Hand-over after the visit: pneumatic O-ring assembly gripper

The customer supplies handling components to builders of assembly machines, who fit them to robots and lift axes. It wants a gripper that stretches an O-ring, carries it over a shaft and pushes it off into an outside groove. It expects to take 150 a year.

The first job is rings of 7.5 to 10 mm bore on shafts up to 14 mm. Other machine builders will fit their own fingers for larger rings, so the radial spread must be adjustable by hand from 4 to 8 mm a side, with the gripper still on the robot.

- Spreading force: 1,200 N in total at 6 bar, in 0.05 s.
- Push-off: at least 9 mm of travel and 650 N at 6 bar.
- Air: 3 to 8 bar, one valve for each motion. When the air is dumped, both motions must go back to rest by themselves, in any position.
- Repeatability 0.05 mm; five million cycles without service; 5 to 80 °C; IP30.
- At most 210 mm from mounting face to fingertips, inside a 135 mm circle with air connections but without hoses and leads, and 3.5 kg with fingers.

It bolts to an existing plate: three M8 screws 120° apart and two opposite 6 mm dowels, all on a 63 mm circle, the dowel line square to one of the screws. Hoses are 6 mm on G1/8 threads. Some builders want to feed the air through the plate instead. The cell needs a 24 V signal for "spread at rest" and one for "push-off complete", from the 4 mm C-slot cylinder switches that they stock.

Our side is a general precision engineering shop with sawing, turning, milling, grinding, sheet metal, welding and assembly. Outside firms do castings, mouldings, heat treatment, plating and springs, and we have the usual catalogue suppliers.

---

**What the small ring asks for**

I start at the rubber. Closed, the fingertips must enter a 7.5 mm bore, so I make them 7 mm across. Open, they must pass a 14 mm shaft. The tips reach in to a radius of 1.2 mm, so a 6.3 mm stroke puts their inner edges at 7.5 mm, 0.5 mm clear of the shaft. A 6 mm stroke would leave 0.2 mm, and the jaws' tipping under load would use up nearly all of it. The rest of the 8 mm stroke is for other fingers.

Between fingers the ring runs straight and sags inward. With four fingers its inside comes to 7.4 mm from the axis, hardly clear of the shaft. With eight it stays at 9.2 mm. Ten would crowd the guides: slots 14 mm wide run into each other inside a radius of 22.7 mm, and the head's bore ends at 21.5 mm. I take eight, each carrying 150 N at 6 bar.

Eight blades between the fingers push the ring off. A sleeve round the outside would have to clear the opened finger feet, 53 mm from the axis, and then reach back in to the ring. The blades end at a radius of 10 mm, 0.8 mm past the inside of the stretched ring. After 10 mm of travel they are level with the fingertips, whose rounded noses let the ring go.

**Two pistons on one axis**

Side-by-side cylinders would push the blade carrier off centre. I put the pistons one behind the other: the ejector piston at the rear, with its rod running through a partition and through the hollow rod of the spread piston. Both are single-acting. Double-acting pistons would give more force but stay where they are when the air is dumped.

A cone on the spread rod drives all eight jaws together. A 45° cone has a short stroke, but with friction of 0.1 on cone and slots even the piston's whole 1,431 N gives only 1,431 × (1/tan 50.7° − 0.1) = 1,030 N. I choose 26.6°: 16 mm of piston travel for 8 mm of jaw.

The bore is 56 mm round a 10 mm rod. At 6 bar that is 0.6 × 2,385 mm² = 1,431 N. Less 168 N of compressed spring and 52 N of seal drag, it leaves 1,210 N, and the cone turns this into about 1,800 N. The jaws then tip in their slots, because the ring pulls 85.5 mm above the slot floor on a guide only 23 to 27 mm long. I estimate 1,220 N at the fingertips closed and about 1,300 N open. A 50 mm bore would leave about 930 N closed.

The ejector's 45 mm bore gives 954 − 150 − 51 = 753 N. A 40 mm bore would give about 560 N, too little.

The return springs hold the pistons home with at least 100 N each, against about 52 N of seal drag. Each jaw has its own spring, 5 N closed and 9 N open, which keeps it on the cone.

**Setting the stroke from outside**

A stop screw in the rear would be hidden by the robot's plate. I use a knurled ring between housing and head instead. Its M80 × 1 thread moves a stop that the spread piston runs against. Four posts pass through the stop's flange and keep it from turning. One turn changes the jaw stroke by 0.5 mm, so 4 to 8 mm takes eight turns. The spring pushes on the stop with up to 135 N, so the ring needs about 2 × 135 N × 0.04 m × 0.15 = 1.6 N m, which a hand can give. A radial M4 screw with a brass pad locks it.

The posts also set the ring's 0.2 mm end play, and four M5 screws clamp through them. At 8 bar the spread piston's air pulls on each screw with 1,908 / 4 = 477 N. Tightened to 2.5 N m, each holds about 2,500 N.

**Materials and making**

At 150 a year I machine from bar and tube; no piece needs a casting or a die. Housing and head are 6061-T6, hard anodised 25 µm, because steel would nearly triple the weight of the two largest pieces. The cylinder bores are honed. The spread piston is 7075-T6, since its rod gets thin at the nose. Cone and jaws are 16MnCr5, case-hardened and ground. The jaws are ground as a set to leave 0.015 mm of play in the coated slots. The star that carries the blades is nickel-plated C45. The fingers are 42CrMo4 hardened to 40 HRC, with polished tips for the rubber; the blades are anodised aluminium.

I buy the seals, PTFE guide bands, lined bushes, circlips, pins, screws, fittings, magnets and switches. The ejector's magnet is a brittle sintered ring, so it sits on soft silicone that takes up the aluminium's growth at 80 °C.

**Air and signals**

Two G1/8 ports sit side by side on the housing, and each also opens at an M5 port in the rear face, plugged when hoses are used. Round each rear port a seat 8 mm wide and 0.75 mm deep takes a 6 × 1 mm O-ring; without it the plate would have to carry the face seals. The two O-rings, and two G1/8 plugs for the side ports, come in the box. At 320 mm/s the spread piston takes 0.76 l/s, about 61 m/s in its 4 mm feed hole, which is as wide as the hose inside. The room between ejector piston and partition breathes through a 2.4 mm vent, too small for the 2.5 mm probe of IP30. Two slots along the housing take the switches. Their 4.2 mm grooves are drilled from the rear and end 2.7 mm short of the front face, as there they would let the probe into the space inside the ring. One lead ends in an M8 plug; the other is short, with open cores to be joined at the cell.

**Putting it together**

Everything in the bore enters from the front: ejector piston with rod, spring, partition, circlip. Spread piston, spring, stop, ring and cone are joined on the bench, so the spring is already captive when they go in. Then come the posts, and the head with its jaws, which the cone opens as it enters. Star, blades and fingers follow, and come off from the front, so changing fingers disturbs no seal.

**Check against the brief**

One point below asks for a change that the model after this text doesn't have yet: the cover for IP30, which holds up its release.

- Rings of 7.5 to 10 mm on 14 mm shafts: to be tested with the real rubber. Unloaded, the fingers clear the shaft by 0.5 mm, but at full load a jaw tips by an estimated 2 mrad, which takes 0.002 × 85 mm = 0.17 mm of that. So the stroke is locked at 6.3 mm: that leaves 0.5 − 0.17 = 0.33 mm for the finger's own bending, where 6 mm would leave 0.03 mm. The stretched inside then measures about 60 mm round, against 24 mm for the smallest ring. That is a stretch of about 150%, and the ring's maker has to confirm that the rubber takes it.
- Spread 4 to 8 mm, set by hand in place: met, slowly, at eight turns, with a key for the lock screw.
- 1,200 N: to be tested. The estimate is 1,220 N at the worst place with good grease. If friction rises to 0.15, the tips give only about 950 N closed and 1,050 N open, and the spread piston and housing then need a larger bore.
- 0.05 s: to be tested with the cell's valves, and also through the plate, where the air runs at about 108 m/s in a 3 mm duct. If that is too slow, the duct must be wider.
- Push-off: met by calculation, 10 mm against 9 mm and 750 N against 650 N.
- 3 to 8 bar: at 3 bar the spread piston still has 715 − 168 − 52 = 495 N and the ejector about 275 N. Leak tests at both ends are to be done. Each motion has its own port, so one valve works it.
- Return without air: the springs exceed the seal drag about twice over; to be tested in all positions.
- Repeatability, five million cycles and 5 to 80 °C: to be tested. The jaws' play lets a fingertip rock 0.015 × 85.5 / 23 = 0.06 mm either way, more than the 0.05 mm allowed. I still have to work out whether springs and load always take it up on the same side; if not, the jaws need a closer fit. A tipped jaw bears on a short strip of its slope, at an estimated 600 to 700 MPa, and that is where I expect wear first.
- IP30: missed. With the jaws open a gap of nearly 10 mm appears between each jaw's nose and the star. A cover over jaws and star that keeps out the 2.5 mm probe in every position has to be worked out. It must not move the fingertips further out, as the longer lever would soon use up the 20 N that the spreading force has in hand.
- Size: met, 182.5 mm long where 210 mm is allowed, and inside a 120 mm circle where 135 mm is.
- Mass: met, about 2.95 kg against 3.5 kg; 0.45 kg of it is fingers and screws.
- Mounting plate and hoses: met, with three M8 threads 120° apart and two opposite 6 H7 holes on a 63 mm circle, their line square to one screw, and 6 mm hose fittings in G1/8 ports.
- Both signals: to be tested, as the ejector's magnet passes about 10 mm from its switch.
- Feed through the plate: met with a flat drilled plate, which squeezes the O-rings at the rear ports by 1 − 0.75 = 0.25 mm. The rear plugs come out, and the side ports are plugged.
- Cost: not costed.

One limit comes with these blades. They don't move outward with the fingers, so beyond about 6.5 mm of stroke they no longer reach the middle of the ring's cord, and beyond 7.2 mm they miss it. For this job the ring is locked at 6.3 mm; strokes beyond 6.5 mm need their own fingers and blades.

design.py (build123d, millimetres) builds the pieces and their assembly, and ends with product, the parts list, where each made piece names the folder of its shop programs. Its other words: bodies: what moves as one, the first standing still; joins: how the copies of a body hold; joints: a tree, each at 0 in the pose drawn; after: joints that move first; holds_by: the pair that keeps a setting, or hand, or load; flexible: thin and springy; stops: copies that meet at the end of a range; couples: gears, screws, belts and cables; followers: pushed along until they touch; springs: their two ends; cables: drawn only; order: each copy with the way it comes from, and how far; show: about six seconds of the product at work; stands: false if it is held, hung or bolted down; mounted: what a wall, door or bench holds; comes_out: pulls right out; part_of: the larger machine; yearly: how many are made in a year; spec: the ratings, loads, sizes and flows of such a product; drives: what moves each axis; tools: tool points with their payload. Part 1 of 2:

FILE: design.py
"""Pneumatic O-ring assembly gripper for outside grooves: eight jaws, ejector and stroke ring."""

import math

from build123d import *


# Heights named *_Z run along the body axis from the rear face. Angles count from the top toward the near side.
JAWS = 8
JAW_PITCH = 360 / JAWS
JAW_ANGLES = [k * JAW_PITCH for k in range(JAWS)]
ARM_ANGLES = [a + JAW_PITCH / 2 for a in JAW_ANGLES]
STROKE, STROKE_MIN, EJECT = 8, 4, 10
BAR, BAR_MAX, SPREAD_FORCE, STROKE_TIME = 6, 8, 1200, 0.05
SET_STROKE = 6.3  # the ring is locked at the stroke of these fingers, which fit O-rings of 7.5 to 10 bore on shafts up to 14; all 8 serve fingers for larger rings
# With friction of 0.1 on the greased cone and slots, and the jaws tipping in their guides, 6 bar gives 1,220 N at the fingertips closed and 1,300 N open.
PISTON_STROKE = 16  # a cone of 1 : 1 on the diameter
TAPER = STROKE / PISTON_STROKE
STOP_TRAVEL, STOP_SET = (STROKE - STROKE_MIN) / TAPER, (STROKE - SET_STROKE) / TAPER
SEAL_DRAG = 0.25  # N a mm of sliding O-ring under pressure
HARD_COAT = 0.025  # sizes are as cut; half of the hard anodising grows outward, so it closes a bore or slot by this much
PIN_PRESS, BUSH_PRESS = 0.02, 0.05  # interference of the pins in their holes and of the bushes in their seats
PIN_PILOT, PIN_UNREAMED = 0.1, 0.5  # a pin's blind seat is drilled so much smaller, and reamed to so near its floor; the pin's tapered end takes the rest
EDGE, LEAD_IN = 0.3, 0.5
SEAL_LEAD = (0.5, 0.9)  # 30 degree lead-in for O-rings, across and along
TAP_DRILL = {4: 3.3, 5: 4.2, 8: 6.8}
DRILL_POINT = 140
BASE, TOP = (Align.CENTER, Align.CENTER, Align.MIN), (Align.CENTER, Align.CENTER, Align.MAX)
FLIP = Rot(180, 0, 0)

# Housing
BODY_D, HOUSING_L = 90, 67
FLOOR_Z, STEP_Z = 4.5, 34.5
REAR_BORE, FRONT_BORE = 45, 56  # honed
SEAT_BORE, SEAT_Z, SEAT_LEAD = 47, 27.2, 1.7  # the partition's seat; the vent opens here, where the ejector's seal passes clear of the wall
CLIP_T, CLIP_GROOVE_D, CLIP_GROOVE_W = 2, 59, 2.15  # DIN 472 56 x 2
MOUNT_CIRCLE, MOUNT_M, MOUNT_DEPTH, MOUNT_DRILLED = 63, 8, 14, 17
MOUNT_ANGLES, LOCATE_ANGLES = (-45, 75, 195), (45, 225)
LOCATE_D, LOCATE_DEPTH, LOCATE_PILOT, LOCATE_DRILLED = 6, 10, 5.8, 11  # 6 H7
PORT_ANGLE, PORT_Z, PORT_SIDE, PORT_SEAT, PORT_SPOT = -45, 36, 9.5, 42.5, 12
PORT_D, PORT_PITCH, PORT_CORE, PORT_DEPTH, PORT_DRILLED = 9.73, 0.907, 8.8, 7.5, 10  # G1/8, ISO 228
DUCT_D, DUCT_OUT, CROSS_D, CROSS_Z = 3, 32.5, 2.4, 7  # air ways
FEED_D, FEED_Z = 4, 36.7  # from port A into the bore, as wide as the hose inside
REAR_PORT_M, REAR_PORT_DEPTH, REAR_PORT_DRILLED = 5, 6.2, 7.5  # M5 ports for a feed without hoses
REAR_SEAT_D, REAR_SEAT_DEPTH = 8, 0.75  # round each of them, for an O-ring 6 x 1 against a flat plate
CROSS_PLUG_M, CROSS_PLUG_SPOT, CROSS_PLUG_DEPTH, CROSS_PLUG_DRILLED = 4, 6, 5.2, 6.4
VENT_D, VENT_Z = 2.4, 28.4  # under the 2.5 probe of IP3X
SLOT_ANGLE, SLOT_SIDE, SLOT_W, SLOT_END, SLOT_FLOOR = 104, 7.5, 8, 65.5, 35.3
GROOVE_D, GROOVE_NECK, GROOVE_OUT, GROOVE_L = 4.2, 3, 32.8, 63.5  # 4 mm C-slot for cylinder switches, closed at the front
LABELS = ((41, 32, 9, 20), (147, 29, 3, 25))  # angle, length round the housing, start, width
LABEL_T = 0.15

# Posts and screws between housing and head
POST_ANGLES = ARM_ANGLES[1::2]
POST_R, POST_D, POST_BORE, POST_SEAT, POST_PLAY = 34, 8, 5.3, 3, 0.03
TIE_M, TIE_L, TIE_SEAT, TIE_HEAD_HOLE, TIE_HOLE = 5, 45, -17.5, 8.8, 5.5
TIE_DEPTH, TIE_DRILLED = 14.5, 17

# Stroke ring and stop
RING_L, RING_PLAY, RING_D, KNURL_L = 23, 0.2, 89.5, 7.5
SEAM_AT, SEAM_W, SEAM_DEPTH = 14.5, 0.8, 0.5  # the ring's two smooth bands are one piece, parted by a groove
KNURL_TEETH, KNURL_MODULE, KNURL_SHIFT = 300, 0.3, 0.5
KNURL_D = KNURL_MODULE * (KNURL_TEETH + 2 + 2 * KNURL_SHIFT)
RING_THREAD, RING_LEAD, RING_PILOT = 80, 1, 80.5  # M80 x 1
THREAD_CLEAR = 0.5  # the thread ends so far behind the head's spigot, and the ring thrusts only on its end faces
TURNS_OUT, TURNS_IN = STOP_SET / RING_LEAD, (STOP_TRAVEL - STOP_SET) / RING_LEAD
LOCK_M, LOCK_L, LOCK_ANGLE, LOCK_FROM_FRONT, LOCK_TURNS = 4, 4, 270, 3.8, 7
STOP_FLANGE_T, STOP_DOME_D, STOP_DOME_L, STOP_WEB, STOP_PLAY = 5, 50, 4, 3, 0.1
STOP_BOSS_D, STOP_BUSH_L, STOP_HOLE, BREATHER_D = 26, 8, 8.2, 4

# Head; its own heights count from its face
HEAD_D, HEAD_L = 105, 26.5
SPIGOT_L, SPIGOT_PLAY, HEAD_BORE = RING_L - STOP_FLANGE_T - STOP_TRAVEL, 0.15, 43
NECK_W, NECK_DEPTH, FOOT_W, FOOT_DEPTH = 8, 11, 14, 21.5
NECK_ROOT = 0.5  # radius at the root of a jaw's neck, and the chamfer on the slot's lips that clears it
PIN_D, PIN_L, PIN_R = 3, 12, 42.5
PIN_SEAT = 4  # pressed to the floor of a blind seat, a pin ends 2 past the spring's axis and 1.5 under the roof of the jaw's bore
ARM_POCKET_W, ARM_POCKET_DEPTH, PAD_POCKET_W, PAD_POCKET_DEPTH, PAD_POCKET_IN = 4.6, 7, 9, 12, 32.5

RING_Z = HOUSING_L
HEAD_Z = RING_Z + RING_L
FACE_Z = HEAD_Z + HEAD_L
SPIGOT_Z = HEAD_Z - SPIGOT_L
HEAD_BACK = SPIGOT_Z - FACE_Z
POST_L = SPIGOT_Z - HOUSING_L + 2 * POST_SEAT

# Pistons, partition and rod
PISTON_PLAY, PISTON_L = 0.5, 12.5
SEAL_CORD, SEAL_AT, SEAL_W, SEAL_DEPTH = 2.5, 1.3, 3.3, 2.2
BAND_AT, BAND_W, BAND_T, BAND_SIDE_PLAY = 5.5, 3, 1.5, 0.2
BAND_PLAY = 0.1 + 2 * HARD_COAT  # off the root of the groove; 0.1 is left between the coated bore and piston
MAGNET_AT, MAGNET_T, MAGNET_WALL, MAGNET_UNDER, MAGNET_GLUE = 9.5, 2.5, 2.5, 2, 0.1
SPREAD_MAGNET = (FRONT_BORE - MAGNET_UNDER - 2 * MAGNET_WALL, FRONT_BORE - MAGNET_UNDER)  # inner and outer diameter
EJECTOR_MAGNET = (39, 43.5)  # the brittle sintered ring stands off its shoulder on an elastic bed, which takes up the piston's growth when warm
SMALL_CORD, SMALL_W, SMALL_DEPTH, ROD_SEAL_D = 2, 2.7, 1.6, 13.5
ROD_D, ROD_PLAY, ROD_HOLE, ROD_SEAL_AT = 10, 0.04, 10.2, 3
ROD_M, ROD_PITCH, ROD_RELIEF_D, ROD_RELIEF_W, ROD_FLATS, ROD_FLATS_L = 6, 0.75, 4.9, 1.5, 8, 3
ROD_NECK_D, ROD_NECK_L, ROD_RAMP = 9, 3.5, 1.8  # the flats lie on a neck that the rod seals pass clear of, and a 15 degree ramp then opens the seals
ROD_STUD, HUB_TAPPED, HUB_DRILLED = 10, 11.2, 12.5  # a blind hole, so that no air passes the thread
EJECTOR_BOSS_D, EJECTOR_BOSS_L, EJECTOR_BUTTON_D, EJECTOR_BUTTON_L = 40, 2.5, 16, 0.8
EJECTOR_L, EJECTOR_HUB_D, EJECTOR_POCKET, EJECTOR_SEAT = EJECTOR_BOSS_L + PISTON_L, 20, 35, 3.5
PARTITION_D, PARTITION_FLANGE, PARTITION_PLAY, PARTITION_RECESS = 54, 3.5, 0.1, 5.5
PARTITION_SEAL_AT, PARTITION_ROD_SEAL_AT = 0.9, 3.9
SPREAD_BOSS_D, SPREAD_BOSS_L, SPREAD_HUB_D, SPREAD_POCKET, SPREAD_POCKET_DEPTH = 30, 3, 24, 45, 9
TUBE_D, TUBE_PLAY, BUSH_WALL, ROD_BUSH_L = 18, 0.07, 1, 8
NOSE_D, NOSE_L, NOSE_PLAY, NOSE_CLIP_T, NOSE_GROOVE_D, NOSE_GROOVE_W = 16, 9, 0.05, 1, 15.2, 1.1  # DIN 471 16 x 1

PARTITION_Z = FLOOR_Z + EJECTOR_L + EJECT
CLIP_Z = STEP_Z + PARTITION_FLANGE
PARTITION_L = CLIP_Z - PARTITION_Z
SPREAD_FRONT_Z = CLIP_Z + SPREAD_BOSS_L + PISTON_L
SPREAD_SEAT_Z = SPREAD_FRONT_Z - SPREAD_POCKET_DEPTH
STOP_Z = SPREAD_FRONT_Z + PISTON_STROKE  # at full stroke
STOP_FLANGE = SPIGOT_Z - STOP_FLANGE_T - STOP_Z
STOP_L = SPIGOT_Z + STOP_DOME_L - STOP_Z
STOP_SET_Z = STOP_Z - STOP_SET

# Cone; its top is slotted for the arms of the star, and a pin that slides in the stop keeps the slots in line with them
CONE_GAP, CONE_D, CONE_RIM, CONE_L, CONE_RECESS_D, CONE_SEAT, CONE_FILLET, CONE_SLOT_W = 0.5, 42, 2.5, 14.5, 25, 6.5, 0.5, 6
GUIDE_R, GUIDE_L, GUIDE_SEAT, GUIDE_HOLE = 16, 26, 5, 3.5
GUIDE_D, GUIDE_FREE_D, GUIDE_WALL = 3, 3.25, 0.55  # a coiled spring pin, which holds in a hardened hole as it was drilled
CONE_Z = STOP_Z + STOP_L + CONE_GAP
CONE_TOP_D = CONE_D - 2 * TAPER * (CONE_L - CONE_RIM)
SPREAD_L = CONE_Z + NOSE_L - CLIP_Z

# Base jaw; radii count from the body axis with the jaws closed, heights from the head's face
JAW_END, JAW_TOP, JAW_CHAMFER, NECK_PLAY = 45, 0.5, 0.4, 0.12
JAW_PLAY = 0.015 + HARD_COAT  # the feet are ground as a set to their slots, and keep 0.015 in the coated head
JAW_TIP, JAW_TIP_W = 10.5, 3.6
FOOT_TIP_W = 7.8  # without the cone the feet meet 1 further in, where its top still enters them
JAW_HOLES, FINGER_M, JAW_THREAD = (21, 31, 41), 4, 11.5
SLEEVE_D, SLEEVE_BORE, SLEEVE_L, SLEEVE_SEAT = 6, 4.2, 4.5, 2.5
JAW_BORE, JAW_BORE_AT, PIN_SLOT_W = 7, -15.5, 4.2
JAW_BORE_END, JAW_BORE_ROOT = 19, 0.5
CAP_D, CAP_T, CAP_STEM_D, CAP_STEM_L = 6.8, 1.5, 4.8, 7  # a flat seat for the spring, which bears on the pin
CAP_R = PIN_R - PIN_D / 2 - CAP_T
JAW_BOTTOM, JAW_SHOULDER = -FOOT_DEPTH + JAW_PLAY / 2, -NECK_DEPTH - JAW_PLAY / 2
JAW_SLOPE_R = CONE_D / 2 - TAPER * (FACE_Z + JAW_BOTTOM - CONE_Z - CONE_RIM)
JAW_OVERRUN = 0.8  # at full stroke the slot stays so far off the pin
PIN_SLOT_END = PIN_R - PIN_D / 2 - STROKE - JAW_OVERRUN

# Star; heights from its front face, which is level with the jaws
STAR_R = 42
ARM_W, ARM_T, PAD_W, PAD_T, PAD_IN, STAR_FILLET, STAR_RECESS_R = 4, 7, 8.8, 12, 33, 2.1, 29
STAR_SEAT, STAR_M, STAR_SCREW_L, STAR_SINK_D, STAR_SINK, STAR_HOLE = 2, 5, 12, 11.2, 0.2, 5.5  # ISO 10642 M5
STAR_KEY_W, STAR_KEY_L = ROD_FLATS + 0.05, 14.5  # a slot that holds the rod by its flats
BLADE_SCREW_R, BLADE_SCREW_L = 32.5, 16
DOWEL_D, DOWEL_L, DOWEL_SEAT, DOWEL_OFF = 2, 8, 5, 6  # 2 m6 in 2 H7, one on each side of a blade's screw
DOWEL_RADII = (BLADE_SCREW_R - DOWEL_OFF, BLADE_SCREW_R + DOWEL_OFF)
FINGER_Z = FACE_Z + JAW_TOP
ROD_Z = FLOOR_Z + EJECTOR_L
ROD_L = FINGER_Z - ARM_T + STAR_SEAT - ROD_Z
ROD_TAPPED, ROD_DRILLED = 9, 11.5

# Spread finger; heights from its underside
FINGER_W, FINGER_END, FINGER_FOOT, FINGER_SCREW_L, FINGER_ROUND = 8, 45.3, 20, 30, 0.8
FINGER_FILLET = 1.6  # inside corners take the radius of a 3 mm cutter
FINGER_STEPS = ((13.5, 32.5), (10.5, 53.5), (7.5, 61), (3.5, 65.5))  # outer radius and top of each step; only the last takes an O-ring
TIP_W, TIP_ROUND, TIP_NOSE = 2.4, 1, 1.2  # every edge that the O-ring meets is rounded and polished
FINGER_RAMP, FINGER_IN = 2, 1.2
FINGER_HEEL, FINGER_HEEL_L = 12, 11.2  # room for the star's stroke
FINGER_FLANK = ((FINGER_IN, 0.35), (3.3, TIP_W / 2), (7.5, TIP_W / 2), (13.5, 2.7), (17.5, FINGER_W / 2))  # radius, half width
FINGER_SLOT_W, FINGER_SLOT_IN = 4.4, 20
SLEEVE_GROOVE_W, SLEEVE_GROOVE_DEPTH = 6.1, 2.3
FINGER_L = FINGER_STEPS[-1][1]

# Ejector finger; heights from its underside
BOSS_W, BOSS_L, BOSS_CORNER, BLADE_T, BLADE_OUT, BLADE_ROOT, BLADE_KNEE = 9.6, 12, 3, 3, 10, 14.5, 31.5
BLADE_IN = FINGER_IN + SET_STROKE  # the blades pass over any shaft that the opened fingers pass over
BLADE_L = FINGER_L - EJECT
BLADE_FLANK = ((BLADE_IN, 0.9), (8.5, BLADE_T / 2), (16.5, BLADE_T / 2), (25, BOSS_W / 2))  # radius, half width
BOSS_HOLE, BOSS_SINK_D, BOSS_SINK = 4.5, 8, 3
BOSS_DOWEL_D, BOSS_DOWEL_DEPTH, BOSS_DOWEL_PILOT, BOSS_DOWEL_DRILLED = 2.02, 3.5, 1.8, 4.5

# Springs: wire, outer diameter, active coils, free length, fitted length
# The pistons' springs hold them home with 100 N or more, twice the drag of their seals. No spring is sheared beyond 770 MPa, or by more than 330 over its stroke.
# Their diameters are held to EN 15800 grade 1, so that the coils, which widen as they close, stay clear of their pockets.
SPREAD_SPRING = (3, 43.5, 3, 61, STOP_SET_Z + STOP_L - STOP_WEB - SPREAD_SEAT_Z)
EJECTOR_SPRING = (2.6, 34, 3, 47, PARTITION_Z + PARTITION_RECESS - FLOOR_Z - EJECTOR_SEAT)
JAW_SPRING = (0.6, 6.4, 13, 30, CAP_R - JAW_BORE_END)

# Bought parts
FITTING_D, FITTING_L, FITTING_STUD, FITTING_WAY, HOSE_D, COLLET_D, COLLET_GAP, COLLET_T = 10.4, 11.7, 6, 4, 6, 10, 1, 2.8
COLLET_SHANK = ((HOSE_D, -4), (9, -4), (9, -2), (8, -2), (8, 0))
LOW_HEAD_D, LOW_HEAD_H = 7, 2.8  # ISO 14580 M4
CAP_SCREWS = {4: (7, 3), 5: (8.5, 4)}  # ISO 4762: head and key
BLACK_SCREW_JAWS = (4, 5, 6)
# Circlips: inner and outer diameter, thickness, gap, radius and size of the lugs, eye; drawn with an even rim
BORE_CLIP, NOSE_CLIP = (49.5, CLIP_GROOVE_D, CLIP_T, 12, 24.6, 6.8, 2.5), (NOSE_GROOVE_D, 19.4, NOSE_CLIP_T, 2, 9.9, 3.6, 1.7)
SWITCH_D, SWITCH_L, SWITCH_RIB, SWITCH_SCREW_AT, SWITCH_SCREW_M, SWITCH_SCREW_L = 4, 22, 2.8, 19, 2, 4
SWITCH_OUT = GROOVE_OUT + (math.sqrt(GROOVE_D ** 2 - GROOVE_NECK ** 2) - math.sqrt(SWITCH_D ** 2 - GROOVE_NECK ** 2)) / 2
SWITCH_STARTS = (14, 35)  # ejector out, jaws closed
LEAD_D, STUB_D = 2.6, 2.4
PLUG_D, PLUG_BODY_L, PLUG_NUT_L = 10, 26, 8
PLUG_AT, PLUG_HEADING = (73, -23, PLUG_D / 2), 105


def polar(r, angle):
    return r * math.cos(math.radians(angle)), r * math.sin(math.radians(angle))


def point_length(d):
    return d / 2 / math.tan(math.radians(DRILL_POINT / 2))


def broken(contour):
    """A turned contour (diameter, height, chamfer) with its chamfers worked in; a chamfer is one size or (across, along)."""
    out = []
    for k, (d, z, *size) in enumerate(contour):
        if not size:
            out.append((d, z))
            continue
        across, along = size[0] if isinstance(size[0], tuple) else size * 2
        for d2, z2, *_ in (contour[k - 1], contour[(k + 1) % len(contour)]):
            out.append((d, z + math.copysign(along, z2 - z)) if d2 == d else (d + math.copysign(2 * across, d2 - d), z))
    return out


def half_section(contour):
    with BuildSketch(Plane.XZ) as sketch:
        with BuildLine():
            Polyline(*[(d / 2, z) for d, z in broken(contour)], close=True)
        make_face()
    return sketch.sketch


def ring_section(inner, outer, start, length):
    return half_section([(inner, start), (outer, start), (outer, start + length), (inner, start + length)])


def drilled(*steps):
    """A blind hole that goes down from z = 0: steps of (diameter, depth), the last with the drill's point."""
    contour, top = [(0, 0)], 0
    for d, depth in steps:
        contour += [(d, -top), (d, -depth)]
        top = depth
    with BuildPart() as hole:
        revolve(half_section(contour + [(0, -top - point_length(d))]), Axis.Z)
    return hole.part


def lead_in(d):
    """The chamfer at the mouth of a hole that goes down from z = 0."""
    with BuildPart() as mouth:
        Cone(d / 2 - EDGE, d / 2 + EDGE, 2 * EDGE, align=TOP)
    return mouth.part


def pin_seat(d, depth):
    """A reamed blind hole that goes down from z = 0, with a flat floor for its pin to stop on."""
    pilot, reamed = round(d - PIN_PILOT, 1), depth - PIN_UNREAMED
    with BuildPart() as seat:
        revolve(half_section([(0, 0), (d + 2 * EDGE, 0), (d, -EDGE), (d, -reamed), (pilot, -reamed), (pilot, -depth), (0, -depth)]), Axis.Z)
    return seat.part


def spring_pocket(hub, wall, depth):
    """The room for a spring round a hub, down from z = 0."""
    with BuildPart() as pocket:
        revolve(half_section([(hub - 2 * EDGE, 0), (hub, -EDGE), (hub, -depth), (wall, -depth), (wall, -EDGE), (wall + 2 * EDGE, 0)]), Axis.Z)
    return pocket.part


def side_plane(angle, out):
    """A plane beside the axis that looks outward at that angle; its x runs round the body and its y along it."""
    return Plane((*polar(out, angle), 0), x_dir=(*polar(1, angle + 90), 0), z_dir=(*polar(1, angle), 0))


def mirrored(flank):
    return [(r, -t) for r, t in flank] + list(flank[::-1])


def tee(neck, foot, top, shoulder, bottom, chamfer=0):
    """The section of a T-slot or a jaw, counterclockwise."""
    root = [(neck / 2 + chamfer, shoulder), (neck / 2, shoulder + chamfer)] if chamfer else [(neck / 2, shoulder)]
    half = [(foot / 2, bottom), (foot / 2, shoulder), *root, (neck / 2, top)]
    return half + [(-t, z) for t, z in half[::-1]]


def housing_contour():
    return [(0, 0), (BODY_D, 0, LEAD_IN), (BODY_D, HOUSING_L, EDGE), (FRONT_BORE, HOUSING_L, SEAL_LEAD), (FRONT_BORE, STEP_Z),
            (SEAT_BORE, STEP_Z, SEAL_LEAD), (SEAT_BORE, SEAT_Z), (REAR_BORE, SEAT_Z - SEAT_LEAD), (REAR_BORE, FLOOR_Z), (0, FLOOR_Z)]


def make_housing():
    with BuildPart() as housing:
        revolve(half_section(housing_contour()), Axis.Z)
        # The circlip's groove reaches back to the step: air from port A runs in it round the partition to the clip's gap, wherever that lies
        revolve(ring_section(FRONT_BORE - 1, CLIP_GROOVE_D, STEP_Z, PARTITION_FLANGE + CLIP_GROOVE_W), Axis.Z, mode=Mode.SUBTRACT)
        # Mounting face
        with Locations(*[Pos(*polar(MOUNT_CIRCLE / 2, a)) * FLIP for a in MOUNT_ANGLES]):
            add(drilled((MOUNT_M, MOUNT_DEPTH), (TAP_DRILL[MOUNT_M], MOUNT_DRILLED)), mode=Mode.SUBTRACT)
        with Locations(*[Pos(*polar(MOUNT_CIRCLE / 2, a)) * FLIP for a in LOCATE_ANGLES]):
            add(drilled((LOCATE_D, LOCATE_DEPTH), (LOCATE_PILOT, LOCATE_DRILLED)), mode=Mode.SUBTRACT)
            add(lead_in(LOCATE_D), mode=Mode.SUBTRACT)
        # Seats of the posts, with the threads of the tie screws
        with Locations(*[(*polar(POST_R, a), HOUSING_L) for a in POST_ANGLES]):
            add(drilled((POST_D, POST_SEAT), (TIE_M, TIE_DEPTH), (TAP_DRILL[TIE_M], TIE_DRILLED)), mode=Mode.SUBTRACT)
            add(lead_in(POST_D), mode=Mode.SUBTRACT)
        # Side ports, each joined by a duct to a port in the rear face
        with Locations(side_plane(PORT_ANGLE, PORT_SEAT)):
            with Locations((PORT_SIDE, PORT_Z), (-PORT_SIDE, PORT_Z)):
                Cylinder(PORT_SPOT / 2, BODY_D / 2 - PORT_SEAT, align=BASE, mode=Mode.SUBTRACT)
                add(drilled((PORT_D, PORT_DEPTH), (PORT_CORE, PORT_DRILLED)), mode=Mode.SUBTRACT)
            # Port A opens beside the partition's flange, port B behind the ejector piston; the room between them is vented
            with Locations((PORT_SIDE, FEED_Z)):
                Cylinder(FEED_D / 2, PORT_SEAT - REAR_BORE / 2, align=TOP, mode=Mode.SUBTRACT)
            with Locations((-PORT_SIDE, CROSS_Z)):
                Cylinder(CROSS_D / 2, PORT_SEAT - REAR_BORE / 3, align=TOP, mode=Mode.SUBTRACT)
                Cylinder(CROSS_PLUG_SPOT / 2, BODY_D / 2 - PORT_SEAT, align=BASE, mode=Mode.SUBTRACT)
                add(drilled((CROSS_PLUG_M, CROSS_PLUG_DEPTH), (TAP_DRILL[CROSS_PLUG_M], CROSS_PLUG_DRILLED)), mode=Mode.SUBTRACT)
            with Locations((0, VENT_Z, BODY_D / 2 - PORT_SEAT)):
                Cylinder(VENT_D / 2, BODY_D / 2 - REAR_BORE / 3, align=TOP, mode=Mode.SUBTRACT)
        with Locations(*[Rot(0, 0, PORT_ANGLE) * Pos(DUCT_OUT, side) * FLIP for side in (PORT_SIDE, -PORT_SIDE)]):
            Cylinder(REAR_SEAT_D / 2, REAR_SEAT_DEPTH, align=TOP, mode=Mode.SUBTRACT)
            add(drilled((REAR_PORT_M, REAR_PORT_DEPTH), (TAP_DRILL[REAR_PORT_M], REAR_PORT_DRILLED)), mode=Mode.SUBTRACT)
            add(drilled((DUCT_D, PORT_Z - DUCT_D / 2)), mode=Mode.SUBTRACT)
        # Switch slots, each with a C-groove in its floor
        for width, floor in ((SLOT_W, SLOT_FLOOR), (GROOVE_NECK, GROOVE_OUT)):
            with BuildSketch(side_plane(SLOT_ANGLE, floor)):
                with Locations((SLOT_SIDE, 0), (-SLOT_SIDE, 0)):
                    SlotCenterToCenter(2 * (SLOT_END - SLOT_W / 2), width, rotation=90)
            extrude(amount=BODY_D / 2 - floor, mode=Mode.SUBTRACT)
        with Locations(*[Rot(0, 0, SLOT_ANGLE) * Pos(GROOVE_OUT, side) * FLIP for side in (SLOT_SIDE, -SLOT_SIDE)]):
            add(drilled((GROOVE_D, GROOVE_L)), mode=Mode.SUBTRACT)
    return housing.part


def head_contour():
    spigot, dome = RING_PILOT - SPIGOT_PLAY, HEAD_BACK + STOP_DOME_L + CONE_GAP
    return [(STOP_DOME_D, HEAD_BACK, LEAD_IN), (spigot, HEAD_BACK, LEAD_IN), (spigot, -HEAD_L), (HEAD_D, -HEAD_L, LEAD_IN), (HEAD_D, 0, EDGE),
            (HEAD_BORE, 0, LEAD_IN), (HEAD_BORE, dome, LEAD_IN), (STOP_DOME_D, dome)]


def make_head():
    with BuildPart() as head:
        revolve(half_section(head_contour()), Axis.Z)
        # T-slots, and the seats of the pins that the jaw springs bear on
        with BuildSketch(*[side_plane(a, 0) for a in JAW_ANGLES]):
            Polygon(*tee(NECK_W, FOOT_W, 0, -NECK_DEPTH, -FOOT_DEPTH, NECK_ROOT), align=None)
        extrude(amount=HEAD_D / 2, mode=Mode.SUBTRACT)
        with Locations(*[(*polar(PIN_R, a), -FOOT_DEPTH) for a in JAW_ANGLES]):
            add(pin_seat(PIN_D - PIN_PRESS, PIN_SEAT), mode=Mode.SUBTRACT)
        # Pockets of the star
        pad_out = STAR_R - PAD_W / 2
        with BuildSketch():
            with PolarLocations(PAD_POCKET_IN / 2, JAWS, ARM_ANGLES[0]):
                Rectangle(PAD_POCKET_IN, ARM_POCKET_W)
        extrude(amount=-ARM_POCKET_DEPTH, mode=Mode.SUBTRACT)
        for width, depth, taper in ((PAD_POCKET_W, PAD_POCKET_DEPTH, 0), (PAD_POCKET_W + 2 * EDGE, 2 * EDGE, 45)):
            with BuildSketch():
                with PolarLocations((PAD_POCKET_IN + pad_out) / 2, JAWS, ARM_ANGLES[0]):
                    SlotCenterToCenter(pad_out - PAD_POCKET_IN, width)
            extrude(amount=-depth, taper=taper, mode=Mode.SUBTRACT)
        # The tie screws lie under the star
        with Locations(*[polar(POST_R, a) for a in POST_ANGLES]):
            CounterBoreHole(TIE_HOLE / 2, TIE_HEAD_HOLE / 2, -TIE_SEAT)
            with Locations(Pos(0, 0, HEAD_BACK) * FLIP):
                Cylinder(POST_D / 2, POST_SEAT, align=TOP, mode=Mode.SUBTRACT)
                add(lead_in(POST_D), mode=Mode.SUBTRACT)
    return head.part


def post_contour():
    return [(POST_BORE, 0), (POST_D - POST_PLAY, 0, EDGE), (POST_D - POST_PLAY, POST_L, EDGE), (POST_BORE, POST_L)]


def make_post():
    with BuildPart() as post:
        revolve(half_section(post_contour()), Axis.Z)
    return post.part


def ring_contour():
    length, thread = RING_L - RING_PLAY, RING_L - SPIGOT_L - RING_PLAY / 2 - THREAD_CLEAR
    return [(RING_THREAD, 0, EDGE), (KNURL_D, 0, LEAD_IN), (KNURL_D, KNURL_L - EDGE), (RING_D, KNURL_L), (RING_D, length, EDGE),
            (RING_PILOT, length, LEAD_IN), (RING_PILOT, thread), (RING_THREAD, thread - (RING_PILOT - RING_THREAD) / 2)]


def make_ring():
    with BuildPart() as ring:
        revolve(half_section(ring_contour()), Axis.Z)
        revolve(ring_section(RING_D - 2 * SEAM_DEPTH, KNURL_D, SEAM_AT, SEAM_W), Axis.Z, mode=Mode.SUBTRACT)
        with BuildSketch():
            with PolarLocations(KNURL_D / 2 - KNURL_MODULE, KNURL_TEETH, 180 / KNURL_TEETH):
                Polygon(*mirrored([(k * KNURL_MODULE, KNURL_MODULE * (math.pi / 4 + k * math.tan(math.radians(20)))) for k in (-1.25, 1.25)]), align=None)
        extrude(amount=KNURL_L, mode=Mode.SUBTRACT)
        with Locations(side_plane(LOCK_ANGLE, RING_D / 2)):
            with Locations((0, RING_L - RING_PLAY - LOCK_FROM_FRONT)):
                Hole(LOCK_M / 2, (RING_D - RING_THREAD) / 2)
    return ring.part


def stop_contour():
    sleeve, dome, flange_top = FRONT_BORE - STOP_PLAY, STOP_DOME_D - STOP_PLAY, STOP_FLANGE + STOP_FLANGE_T
    seat, boss = TUBE_D + 2 * BUSH_WALL, STOP_L - STOP_BUSH_L
    return [(SPREAD_POCKET, 0, LEAD_IN), (sleeve, 0, LEAD_IN), (sleeve, STOP_FLANGE), (RING_THREAD, STOP_FLANGE, 0.7), (RING_THREAD, flange_top, 0.7),
            (dome, flange_top), (dome, STOP_L, LEAD_IN), (seat, STOP_L, LEAD_IN), (seat, boss, EDGE), (SPREAD_POCKET, boss)]


def make_stop():
    with BuildPart() as stop:
        revolve(half_section(stop_contour()), Axis.Z)
        # Seat of the return spring, round the boss that takes the bush
        revolve(ring_section(STOP_BOSS_D, SPREAD_POCKET, 0, STOP_L - STOP_WEB), Axis.Z, mode=Mode.SUBTRACT)
        with Locations(*[(*polar(POST_R, a), STOP_FLANGE + STOP_FLANGE_T) for a in POST_ANGLES]):
            Hole(STOP_HOLE / 2)
            add(lead_in(STOP_HOLE), mode=Mode.SUBTRACT)
        with Locations((*polar(GUIDE_R, ARM_ANGLES[0]), STOP_L)):
            Hole(GUIDE_HOLE / 2)
            add(lead_in(GUIDE_HOLE), mode=Mode.SUBTRACT)
        with Locations(*[(*polar(GUIDE_R, a), STOP_L) for a in ARM_ANGLES[2::2]]):
            Hole(BREATHER_D / 2)
    return stop.part


def piston_rim(bore, back):
    """A piston's rim from its rear face to its front face, with the shoulder for its magnet."""
    d, shoulder = bore - PISTON_PLAY, bore - MAGNET_UNDER - 2 * MAGNET_WALL - MAGNET_GLUE
    return [(d, back, EDGE), (d, back + MAGNET_AT), (shoulder, back + MAGNET_AT), (shoulder, back + PISTON_L, EDGE)]


def piston_grooves(bore, back):
    """Root diameter, start and width of the grooves for the seal and the guide band."""
    return [(bore - 2 * SEAL_DEPTH, back + SEAL_AT, SEAL_W), (bore - 2 * BAND_T - BAND_PLAY, back + BAND_AT, BAND_W + BAND_SIDE_PLAY)]


def ejector_piston_contour():
    return [(0, 0), (EJECTOR_BUTTON_D, 0, EDGE), (EJECTOR_BUTTON_D, EJECTOR_BUTTON_L), (EJECTOR_BOSS_D, EJECTOR_BUTTON_L, EDGE), (EJECTOR_BOSS_D, EJECTOR_BOSS_L),
            *piston_rim(REAR_BORE, EJECTOR_BOSS_L), (0, EJECTOR_L)]


def make_ejector_piston():
    with BuildPart() as piston:
        revolve(half_section(ejector_piston_contour()), Axis.Z)
        for root, start, width in piston_grooves(REAR_BORE, EJECTOR_BOSS_L):
            revolve(ring_section(root, REAR_BORE, start, width), Axis.Z, mode=Mode.SUBTRACT)
        with Locations((0, 0, EJECTOR_L)):
            add(spring_pocket(EJECTOR_HUB_D, EJECTOR_POCKET, EJECTOR_L - EJECTOR_SEAT), mode=Mode.SUBTRACT)
            add(drilled((ROD_M, HUB_TAPPED), (ROD_M - ROD_PITCH, HUB_DRILLED)), mode=Mode.SUBTRACT)
    return piston.part


def spread_piston_contour():
    front, tube, nose, seat = SPREAD_BOSS_L + PISTON_L, TUBE_D - TUBE_PLAY, NOSE_D - NOSE_PLAY, ROD_D + 2 * BUSH_WALL
    return [(ROD_HOLE, 0, LEAD_IN), (SPREAD_BOSS_D, 0, EDGE), (SPREAD_BOSS_D, SPREAD_BOSS_L), *piston_rim(FRONT_BORE, SPREAD_BOSS_L),
            (tube, front), (tube, CONE_Z - CLIP_Z), (nose, CONE_Z - CLIP_Z), (nose, SPREAD_L, LEAD_IN),
            (seat, SPREAD_L, EDGE), (seat, SPREAD_L - ROD_BUSH_L), (ROD_HOLE, SPREAD_L - ROD_BUSH_L)]


def make_spread_piston():
    with BuildPart() as piston:
        revolve(half_section(spread_piston_contour()), Axis.Z)
        for root, start, width in piston_grooves(FRONT_BORE, SPREAD_BOSS_L):
            revolve(ring_section(root, FRONT_BORE, start, width), Axis.Z, mode=Mode.SUBTRACT)
        with Locations((0, 0, SPREAD_FRONT_Z - CLIP_Z)):
            add(spring_pocket(SPREAD_HUB_D, SPREAD_POCKET, SPREAD_POCKET_DEPTH), mode=Mode.SUBTRACT)
        revolve(ring_section(ROD_D, ROD_SEAL_D, ROD_SEAL_AT, SMALL_W), Axis.Z, mode=Mode.SUBTRACT)
        revolve(ring_section(NOSE_GROOVE_D, NOSE_D, CONE_Z + CONE_SEAT - CLIP_Z, NOSE_GROOVE_W), Axis.Z, mode=Mode.SUBTRACT)
    return piston.part


def partition_contour():
    spigot, flange = SEAT_BORE - PARTITION_PLAY, PARTITION_L - PARTITION_FLANGE
    return [(ROD_HOLE, 0, LEAD_IN), (spigot, 0, EDGE), (spigot, flange), (PARTITION_D, flange), (PARTITION_D, PARTITION_L, EDGE), (ROD_HOLE, PARTITION_L, EDGE)]


def make_partition():
    with BuildPart() as partition:
        revolve(half_section(partition_contour()), Axis.Z)
        with Locations(FLIP):
            add(spring_pocket(EJECTOR_HUB_D, EJECTOR_POCKET, PARTITION_RECESS), mode=Mode.SUBTRACT)
        revolve(ring_section(SEAT_BORE - 2 * SMALL_DEPTH, SEAT_BORE, PARTITION_SEAL_AT, SMALL_W), Axis.Z, mode=Mode.SUBTRACT)
        revolve(ring_section(ROD_D, ROD_SEAL_D, PARTITION_ROD_SEAL_AT, SMALL_W), Axis.Z, mode=Mode.SUBTRACT)
    return partition.part


def rod_contour():
    d = ROD_D - ROD_PLAY
    return [(0, -ROD_STUD), (ROD_M, -ROD_STUD, LEAD_IN), (ROD_M, -ROD_RELIEF_W), (ROD_RELIEF_D, -ROD_RELIEF_W), (ROD_RELIEF_D, 0), (d, 0),
            (d, ROD_L - ROD_NECK_L - ROD_RAMP), (ROD_NECK_D, ROD_L - ROD_NECK_L), (ROD_NECK_D, ROD_L, EDGE), (0, ROD_L)]


def make_rod():
    with BuildPart() as rod:
        revolve(half_section(rod_contour()), Axis.Z)
        with Locations((0, 0, ROD_L)):
            add(drilled((STAR_M, ROD_TAPPED), (TAP_DRILL[STAR_M], ROD_DRILLED)), mode=Mode.SUBTRACT)
            with PolarLocations((ROD_FLATS + ROD_D) / 2, 2):
                Box(ROD_D, ROD_D, ROD_FLATS_L, align=TOP, mode=Mode.SUBTRACT)
    return rod.part


def cone_contour():
    return [(NOSE_D, 0, EDGE), (CONE_D, 0, LEAD_IN), (CONE_D, CONE_RIM), (CONE_TOP_D, CONE_L), (CONE_RECESS_D, CONE_L, EDGE),
            (CONE_RECESS_D, CONE_SEAT), (NOSE_D, CONE_SEAT)]


def make_cone():
    with BuildPart() as cone:
        revolve(half_section(cone_contour()), Axis.Z)
        fillet(cone.edges().filter_by(GeomType.CIRCLE).filter_by_position(Axis.Z, CONE_SEAT - 0.01, CONE_SEAT + 0.01).sort_by(SortBy.RADIUS)[-1], CONE_FILLET)
        with BuildSketch(*[side_plane(a, 0) for a in ARM_ANGLES]):
            with Locations((0, NOSE_L)):
                RectangleRounded(CONE_SLOT_W, CONE_L, CONE_FILLET, align=(Align.CENTER, Align.MIN))
        extrude(amount=CONE_D / 2, mode=Mode.SUBTRACT)
        with Locations(Pos(*polar(GUIDE_R, ARM_ANGLES[0])) * FLIP):
            Cylinder(GUIDE_D / 2, GUIDE_SEAT, align=TOP, mode=Mode.SUBTRACT)
            add(lead_in(GUIDE_D), mode=Mode.SUBTRACT)
    return cone.part


def jaw_plan(tip, width):
    """A jaw's neck or foot seen along the axis; its nose is a wedge that fits between two arms of the star, or between two other feet."""
    corner = JAW_TIP + (width - tip) / 2 / math.tan(math.radians(JAW_PITCH / 2))
    return mirrored([(JAW_TIP, tip / 2), (corner, width / 2), (JAW_END, width / 2)])


def jaw_section():
    with BuildSketch() as section:
        Polygon(*tee(NECK_W - NECK_PLAY, FOOT_W - JAW_PLAY, JAW_TOP, JAW_SHOULDER, JAW_BOTTOM), align=None)
        fillet(section.vertices().group_by(Axis.Y)[1].sort_by(Axis.X)[1:3], NECK_ROOT)
    return section.sketch


def make_jaw():
    with BuildPart() as jaw:
        extrude(Plane.YZ * jaw_section(), amount=JAW_END)
        # The outer end leads under load, so no sharp edge may meet the slot's coat
        chamfer(jaw.faces().sort_by(Axis.X)[-1].edges(), JAW_CHAMFER)
        with BuildSketch():
            Polygon(*jaw_plan(FOOT_TIP_W, FOOT_W), align=None)
        extrude(amount=FOOT_DEPTH, both=True, mode=Mode.INTERSECT)
        # The neck's nose is narrower than the foot's
        for side in (1, -1):
            with BuildSketch(Plane((JAW_TIP, side * JAW_TIP_W / 2, JAW_SHOULDER), x_dir=(*polar(1, side * (JAW_PITCH / 2 + 90)), 0), z_dir=(*polar(side, side * JAW_PITCH / 2), 0))):
                RectangleRounded(FOOT_W, FOOT_DEPTH, NECK_ROOT, align=Align.MIN)
            extrude(amount=FOOT_W, both=True, mode=Mode.SUBTRACT)
        # The slope that rides on the cone
        with BuildSketch(Plane.XZ):
            Polygon((0, JAW_BOTTOM), (JAW_SLOPE_R, JAW_BOTTOM), (0, JAW_BOTTOM + JAW_SLOPE_R / TAPER), align=None)
        extrude(amount=FOOT_W, both=True, mode=Mode.SUBTRACT)
        # Spring bore, and the slot that lets the pin into it
        with BuildSketch(Plane.YZ.offset(JAW_BORE_END)):
            with Locations((0, JAW_BORE_AT)):
                Circle(JAW_BORE / 2)
        extrude(amount=JAW_END - JAW_BORE_END, mode=Mode.SUBTRACT)
        fillet(jaw.edges(Select.LAST).filter_by(GeomType.CIRCLE).sort_by(Axis.X)[0], JAW_BORE_ROOT)
        with Locations(Pos(JAW_END, 0, JAW_BORE_AT) * Rot(0, 90, 0)):
            add(lead_in(JAW_BORE), mode=Mode.SUBTRACT)
        with BuildSketch(Plane.XY.offset(JAW_BOTTOM)):
            with Locations((JAW_END, 0)):
                SlotOverall(2 * (JAW_END - PIN_SLOT_END), PIN_SLOT_W)
        extrude(amount=JAW_BORE_AT - JAW_BOTTOM, mode=Mode.SUBTRACT)
        # Threads for the finger, under 6 H7 seats for centring sleeves
        with Locations(*[(r, 0, JAW_TOP) for r in JAW_HOLES]):
            for d, depth in ((SLEEVE_D, SLEEVE_SEAT), (FINGER_M, JAW_THREAD), (TAP_DRILL[FINGER_M], JAW_TOP - JAW_BORE_AT)):
                Cylinder(d / 2, depth, align=TOP, mode=Mode.SUBTRACT)
            add(lead_in(SLEEVE_D), mode=Mode.SUBTRACT)
    return jaw.part


def cap_contour():
    return [(0, -CAP_STEM_L), (CAP_STEM_D, -CAP_STEM_L, LEAD_IN), (CAP_STEM_D, 0), (CAP_D, 0, EDGE / 2), (CAP_D, CAP_T, EDGE), (0, CAP_T)]


def make_spring_cap():
    with BuildPart() as cap:
        revolve(half_section(cap_contour()), Axis.Z)
    return cap.part


def star_plan():
    with BuildSketch() as plan:
        with PolarLocations(PAD_IN / 2, JAWS):
            Rectangle(PAD_IN, ARM_W)
        with PolarLocations((PAD_IN + STAR_R - PAD_W / 2) / 2, JAWS):
            SlotCenterToCenter(STAR_R - PAD_W / 2 - PAD_IN, PAD_W)
        fillet([v for v in plan.vertices() if math.hypot(v.X, v.Y) < PAD_IN - 1], STAR_FILLET)
    return plan.sketch


def make_star():
    with BuildPart() as star:
        extrude(star_plan(), amount=-PAD_T)
        # The pads reach deeper than the arms, and guide the star over its whole stroke
        with Locations(Pos(0, 0, -ARM_T) * FLIP):
            Cylinder(STAR_RECESS_R, PAD_T - ARM_T, align=BASE, mode=Mode.SUBTRACT)
        for grown, depth, taper in ((0, STAR_SEAT, 0), (2 * EDGE, 2 * EDGE, 45)):
            with BuildSketch(Plane.XY.offset(-ARM_T)):
                SlotOverall(STAR_KEY_L + grown, STAR_KEY_W + grown)
            extrude(amount=depth, taper=taper, mode=Mode.SUBTRACT)
        CounterSinkHole(STAR_HOLE / 2, STAR_SINK_D / 2 + STAR_SINK, counter_sink_angle=90)
        with PolarLocations(BLADE_SCREW_R, JAWS):
            Hole(FINGER_M / 2)
        with Locations(*[polar(r, a) for r in DOWEL_RADII for a in JAW_ANGLES]):
            add(pin_seat(DOWEL_D, DOWEL_SEAT), mode=Mode.SUBTRACT)
    return star.part


def finger_side():
    """The spread finger from the side: the foot, and a stem that steps down to the tip that takes the O-ring."""
    (r1, h1), (r2, h2), (r3, h3), (r4, h4) = FINGER_STEPS
    hollow = [(r1, FINGER_FOOT), (r2, h1 + FINGER_RAMP), (r3, h2), (r4, h3), (FINGER_HEEL, FINGER_HEEL_L)]
    proud = [(r1, h1), (r2, h2), (r3, h3)]
    with BuildSketch() as side:
        Polygon((FINGER_HEEL, 0), (FINGER_END, 0), (FINGER_END, FINGER_FOOT), hollow[0], proud[0], hollow[1], proud[1], hollow[2], proud[2], hollow[3],
                (r4, h4), (FINGER_IN, h4), (FINGER_IN, FINGER_HEEL_L + FINGER_HEEL - FINGER_IN), hollow[4], align=None)
        for corners, radius in ((hollow, FINGER_FILLET), (proud, FINGER_ROUND), ([(r4, h4)], TIP_NOSE)):
            fillet([v for v in side.vertices() if any(math.dist((v.X, v.Y), c) < 0.01 for c in corners)], radius)
    return side.sketch


def tip_edge():
    """What the corner-rounding cutter takes off one edge of the tip: along the shoulder, up the O-ring's seat and over the end."""
    (r3, h3), (r4, h4) = FINGER_STEPS[2:]
    with BuildPart() as edge:
        with BuildLine(Plane.XZ) as path:
            FilletPolyline((r3, h3), (r4, h3), (r4, h4), (0, h4), radius=(FINGER_FILLET, TIP_NOSE))
        with BuildSketch(Plane.YZ.offset(r3)):
            with Locations((TIP_W / 2 - TIP_ROUND, h3 - TIP_ROUND)):
                Rectangle(2 * TIP_ROUND, 2 * TIP_ROUND, align=Align.MIN)
                Circle(TIP_ROUND, mode=Mode.SUBTRACT)
        sweep(path=path.line)
    return edge.part


def make_spread_finger():
    with BuildPart() as finger:
        extrude(Plane.XZ * finger_side(), amount=FINGER_W, both=True)
        with BuildSketch():
            Polygon(*mirrored([*FINGER_FLANK, (FINGER_END - FINGER_W / 2, FINGER_W / 2)]), align=None)
            with Locations((FINGER_END - FINGER_W / 2, 0)):
                Circle(FINGER_W / 2)
        extrude(amount=FINGER_L, mode=Mode.INTERSECT)
        edge = tip_edge()
        add([edge, edge.mirror(Plane.XZ)], mode=Mode.SUBTRACT)
        # Slot for the screws, and under it a groove that rides on the centring sleeves
        for width, depth in ((FINGER_SLOT_W, FINGER_FOOT), (SLEEVE_GROOVE_W, SLEEVE_GROOVE_DEPTH)):
            with BuildSketch():
                with Locations(((FINGER_SLOT_IN + FINGER_END - FINGER_W / 2) / 2, 0)):
                    SlotCenterToCenter(FINGER_END - FINGER_W / 2 - FINGER_SLOT_IN, width)
            extrude(amount=depth, mode=Mode.SUBTRACT)
    return finger.part


def blade_side():
    """The ejector finger from the side: the boss, and the blade that pushes the O-ring off."""
    hollow = [(BLADE_ROOT, BOSS_L), (BLADE_OUT, BLADE_KNEE)]
    with BuildSketch() as side:
        Polygon((BLADE_IN, 0), (STAR_R, 0), (STAR_R, BOSS_L), *hollow, (BLADE_OUT, BLADE_L), (BLADE_IN, BLADE_L), align=None)
        fillet([v for v in side.vertices() if any(math.dist((v.X, v.Y), c) < 0.01 for c in hollow)], FINGER_FILLET)
    return side.sketch


def make_ejector_finger():
    with BuildPart() as finger:
        extrude(Plane.XZ * blade_side(), amount=BOSS_W, both=True)
        with BuildSketch() as plan:
            Polygon(*mirrored([*BLADE_FLANK, (STAR_R, BOSS_W / 2)]), align=None)
            fillet(plan.vertices().group_by(Axis.X)[-1], BOSS_CORNER)
        extrude(amount=BLADE_L, mode=Mode.INTERSECT)
        with Locations((BLADE_SCREW_R, 0, BOSS_L)):
            CounterBoreHole(BOSS_HOLE / 2, BOSS_SINK_D / 2, BOSS_SINK)
        with Locations(*[Pos(r, 0, 0) * FLIP for r in DOWEL_RADII]):
            add(drilled((BOSS_DOWEL_D, BOSS_DOWEL_DEPTH), (BOSS_DOWEL_PILOT, BOSS_DOWEL_DRILLED)), mode=Mode.SUBTRACT)
            add(lead_in(BOSS_DOWEL_D), mode=Mode.SUBTRACT)
    return finger.part


def tube(inner, outer, length):
    with BuildPart() as part:
        revolve(ring_section(inner, outer, 0, length), Axis.Z)
    return part.part


def coil(wire, outer, _coils, _free, fitted):
    return tube(outer - 2 * wire, outer, fitted)


def make_spread_spring():
    return coil(*SPREAD_SPRING)


def make_ejector_spring():
    return coil(*EJECTOR_SPRING)


def make_jaw_spring():
    return coil(*JAW_SPRING)


# Bought parts

def make_o_ring(bore, cord):
    with BuildPart() as ring:
        Torus((bore + cord) / 2, cord / 2)
    return ring.part


def make_guide_band(bore):
    with BuildPart() as band:
        revolve(ring_section(bore - BAND_PLAY - 2 * BAND_T, bore - BAND_PLAY, BAND_SIDE_PLAY / 2, BAND_W), Axis.Z, revolution_arc=357)
    return band.part


def make_bush(bore, length):
    return tube(bore, bore + 2 * BUSH_WALL + BUSH_PRESS, length)

def make_magnet(inner, outer):
    return tube(inner, outer, MAGNET_T)


def make_circlip(inner, outer, thickness, gap, lug_r, lug_d, eye_d):
    with BuildPart() as clip:
        with BuildSketch():
            Circle(outer / 2)
            Circle(inner / 2, mode=Mode.SUBTRACT)
            Rectangle(outer, gap, align=(Align.MIN, Align.CENTER), mode=Mode.SUBTRACT)
            with Locations(*[polar(lug_r, side * math.degrees(math.asin((gap + lug_d) / 2 / lug_r)) * 1.05) for side in (1, -1)]):
                Circle(lug_d / 2)
                Circle(eye_d / 2, mode=Mode.SUBTRACT)
        extrude(amount=thickness)
    return clip.part


def make_dowel(d, length):
    lead = (d / 6 * math.tan(math.radians(15)), d / 6)
    with BuildPart() as pin:
        revolve(half_section([(0, 0), (d, 0, lead), (d, length, lead), (0, length)]), Axis.Z)
    return pin.part


def make_guide_pin():
    """Squeezed where it stands in the cone, above z = 0; its turns are drawn as one wall"""
    bore, squeezed, end = GUIDE_D - 2 * GUIDE_WALL, GUIDE_D + PIN_PRESS, GUIDE_SEAT - GUIDE_L
    with BuildPart() as pin:
        revolve(half_section([(bore, end), (GUIDE_FREE_D, end, EDGE), (GUIDE_FREE_D, -GUIDE_D), (squeezed, 0), (squeezed, GUIDE_SEAT, EDGE), (bore, GUIDE_SEAT)]), Axis.Z)
    return pin.part


def make_sleeve():
    with BuildPart() as sleeve:
        revolve(half_section([(SLEEVE_BORE, 0), (SLEEVE_D - 0.01, 0, EDGE), (SLEEVE_D - 0.01, SLEEVE_L, EDGE), (SLEEVE_BORE, SLEEVE_L)]), Axis.Z)
    return sleeve.part


def socket_screw(contour, key, depth, lobes=False):
    with BuildPart() as screw:
        revolve(half_section(contour), Axis.Z)
        with BuildSketch(Plane.XY.offset(max(p[1] for p in contour))):
            RegularPolygon(key / 2, 6, major_radius=False)
            if lobes:
                with PolarLocations(key * 0.58, 6, 30):
                    Circle(key * 0.2, mode=Mode.SUBTRACT)
        extrude(amount=-depth, mode=Mode.SUBTRACT)
    return screw.part


def make_cap_screw(d, length):
    head, key = CAP_SCREWS[d]
    return socket_screw([(0, -length), (d, -length, 0.12 * d), (d, 0), (head, 0), (head, d, 0.09 * d), (0, d)], key, 0.55 * d)


def make_low_screw(length):
    return socket_screw([(0, -length), (FINGER_M, -length, LEAD_IN), (FINGER_M, 0), (LOW_HEAD_D, 0), (LOW_HEAD_D, LOW_HEAD_H, EDGE), (0, LOW_HEAD_H)], 3.4, 1.6, lobes=True)


def make_star_screw():
    return socket_screw([(0, -STAR_SCREW_L), (STAR_M, -STAR_SCREW_L, LEAD_IN), (STAR_M, (STAR_M - STAR_SINK_D) / 2), (STAR_SINK_D, 0), (0, 0)], 3, 2.2)


def make_set_screw(d, length):
    return socket_screw([(0, -length), (d, -length, 0.12 * d), (d, 0), (0, 0)], d / 2, 1.5)


def make_fitting():
    with BuildPart() as fitting:
        revolve(half_section([(FITTING_WAY, -FITTING_STUD), (PORT_D, -FITTING_STUD, LEAD_IN), (PORT_D, 0), (FITTING_D, 0), (FITTING_D, FITTING_L, LEAD_IN),
                              *[(d, FITTING_L + z) for d, z in COLLET_SHANK[::-1]], (HOSE_D, 0), (FITTING_WAY, 0)]), Axis.Z)
        with BuildSketch():
            RegularPolygon(FITTING_WAY / 2 + 0.05, 6, major_radius=False)
        extrude(amount=-FITTING_STUD, mode=Mode.SUBTRACT)
    return fitting.part


def make_collet():
    with BuildPart() as collet:
        revolve(half_section([*COLLET_SHANK, (COLLET_SHANK[-1][0], COLLET_GAP), (COLLET_D, COLLET_GAP, EDGE), (COLLET_D, COLLET_GAP + COLLET_T, LEAD_IN),
                              (HOSE_D, COLLET_GAP + COLLET_T, EDGE)]), Axis.Z)
    return collet.part


def make_switch():
    """A cylinder switch for the 4 mm C-slot; its rib (+x) stands in the groove's neck, and its screw jacks it against the lips."""
    with BuildPart() as switch:
        with BuildSketch():
            Circle(SWITCH_D / 2)
            Rectangle(SLOT_FLOOR - SWITCH_OUT, SWITCH_RIB, align=(Align.MIN, Align.CENTER))
        extrude(amount=SWITCH_L)
        with Locations(Plane.YZ):
            with Locations((0, SWITCH_SCREW_AT)):
                Hole(SWITCH_SCREW_M / 2)
    return switch.part


def make_plug():
    ribs = [p for k in range(4) for p in ((8 + 0.3 * k, 2 + 2.5 * k), (6.6 + 0.3 * k, 2 + 2.5 * k), (6.6 + 0.3 * k, 3 + 2.5 * k), (8.3 + 0.3 * k, 3 + 2.5 * k))]
    with BuildPart() as plug:
        revolve(half_section([(0, 0), (8, 0, LEAD_IN), *ribs, (PLUG_D, 15), (PLUG_D, PLUG_BODY_L, LEAD_IN), (0, PLUG_BODY_L)]), Axis.Z)
    return plug.part


def make_plug_nut():
    with BuildPart() as nut:
        revolve(half_section([(0, 0), (PLUG_D - 0.5, 0), (PLUG_D - 0.5, 4, LEAD_IN), (8, 4), (8, PLUG_NUT_L, LEAD_IN), (6, PLUG_NUT_L), (6, 3), (0, 3)]), Axis.Z)
        with Locations((0, 0, 3)):
            with PolarLocations(1.7, 3):
                Cylinder(0.5, 5, align=BASE)
    return nut.part


def make_label(length, width):
    angle = math.degrees(length / (BODY_D / 2))
    with BuildPart() as label:
        revolve(ring_section(BODY_D, BODY_D + 2 * LABEL_T, 0, width), Axis.Z, revolution_arc=angle)
        fillet(label.edges().filter_by(GeomType.LINE).sort_by(SortBy.LENGTH)[:4], 1.5)
    return label.part


LYING = Location(Plane((-FACE_Z, 0, HEAD_D / 2), x_dir=(0, 0, 1), z_dir=(1, 0, 0)))


def at(z, angle=0, r=0, side=0):
    return LYING * Rot(0, 0, angle) * Pos(r, side, z)


def outward(z, angle, r, side=0):
    return at(z, angle, r, side) * Rot(0, 90, 0)


def spot(*place):
    return [round(v, 3) for v in at(*place).position]


def way(angle, out=1, along=0):
    return [along, *(round(v, 5) for v in (-polar(out, angle)[1], polar(out, angle)[0]))]


EJECTOR_RIM_Z, SPREAD_RIM_Z = FLOOR_Z + EJECTOR_BOSS_L, CLIP_Z + SPREAD_BOSS_L
LOCK_Z = HEAD_Z - RING_PLAY / 2 - LOCK_FROM_FRONT
PLUG_PLACE = Pos(*PLUG_AT) * Rot(0, 0, PLUG_HEADING) * Rot(0, 90, 0)
PORTS, SLOTS = (PORT_SIDE, -PORT_SIDE), (-SLOT_SIDE, SLOT_SIDE)
SCREW_SPOTS = [(k, r) for k in range(JAWS) for r in JAW_HOLES[::2]]

if __name__ == "__main__":
    post, jaw, jaw_spring, finger, blade = make_post(), make_jaw(), make_jaw_spring(), make_spread_finger(), make_ejector_finger()
    pin, dowel, sleeve, rod_seal = make_dowel(PIN_D, PIN_L), make_dowel(DOWEL_D, DOWEL_L), make_sleeve(), make_o_ring(ROD_D, SMALL_CORD)
    cap, tie_screw, black_screw = make_spring_cap(), make_cap_screw(TIE_M, TIE_L), make_cap_screw(FINGER_M, FINGER_SCREW_L)
    finger_screw, blade_screw, port_plug = make_low_screw(FINGER_SCREW_L), make_low_screw(BLADE_SCREW_L), make_set_screw(REAR_PORT_M, REAR_PORT_M)
    fitting, collet, switch, switch_screw = make_fitting(), make_collet(), make_switch(), make_set_screw(SWITCH_SCREW_M, SWITCH_SCREW_L)
    labels = [at(start, angle - math.degrees(length / BODY_D)) * make_label(length, width) for angle, length, start, width in LABELS]
    assembly = Compound(children=[
        at(0) * make_housing(),  # Housing-1
        at(FACE_Z) * make_head(),  # Head-1
        *[at(HOUSING_L - POST_SEAT, a, POST_R) * post for a in POST_ANGLES],  # Post
        *[at(FACE_Z + TIE_SEAT, a, POST_R) * tie_screw for a in POST_ANGLES],  # Tie screw
        at(RING_Z + RING_PLAY / 2) * make_ring(),  # Stroke ring-1
        outward(LOCK_Z, LOCK_ANGLE, (RING_PILOT - SPIGOT_PLAY) / 2 + LOCK_L) * make_set_screw(LOCK_M, LOCK_L),  # Lock screw-1
        at(STOP_SET_Z) * make_stop(),  # Stop-1
        at(STOP_SET_Z + STOP_L - STOP_BUSH_L) * make_bush(TUBE_D, STOP_BUSH_L),  # Stop bush-1
        at(FLOOR_Z) * make_ejector_piston(),  # Ejector piston-1
        at(EJECTOR_RIM_Z + SEAL_AT + SEAL_W / 2) * make_o_ring(REAR_BORE - 2 * SEAL_CORD, SEAL_CORD),  # Ejector piston seal-1
        at(EJECTOR_RIM_Z + BAND_AT) * make_guide_band(REAR_BORE),  # Ejector guide band-1
        at(EJECTOR_RIM_Z + MAGNET_AT) * make_magnet(*EJECTOR_MAGNET),  # Ejector magnet-1
        at(ROD_Z, ARM_ANGLES[0] + 90) * make_rod(),  # Ejector rod-1
        at(FLOOR_Z + EJECTOR_SEAT) * make_ejector_spring(),  # Ejector spring-1
        at(PARTITION_Z) * make_partition(),  # Partition-1
        at(PARTITION_Z + PARTITION_SEAL_AT + SMALL_W / 2) * make_o_ring(SEAT_BORE - 2 * SMALL_CORD, SMALL_CORD),  # Partition seal-1
        at(PARTITION_Z + PARTITION_ROD_SEAL_AT + SMALL_W / 2) * rod_seal,  # Rod seal-1
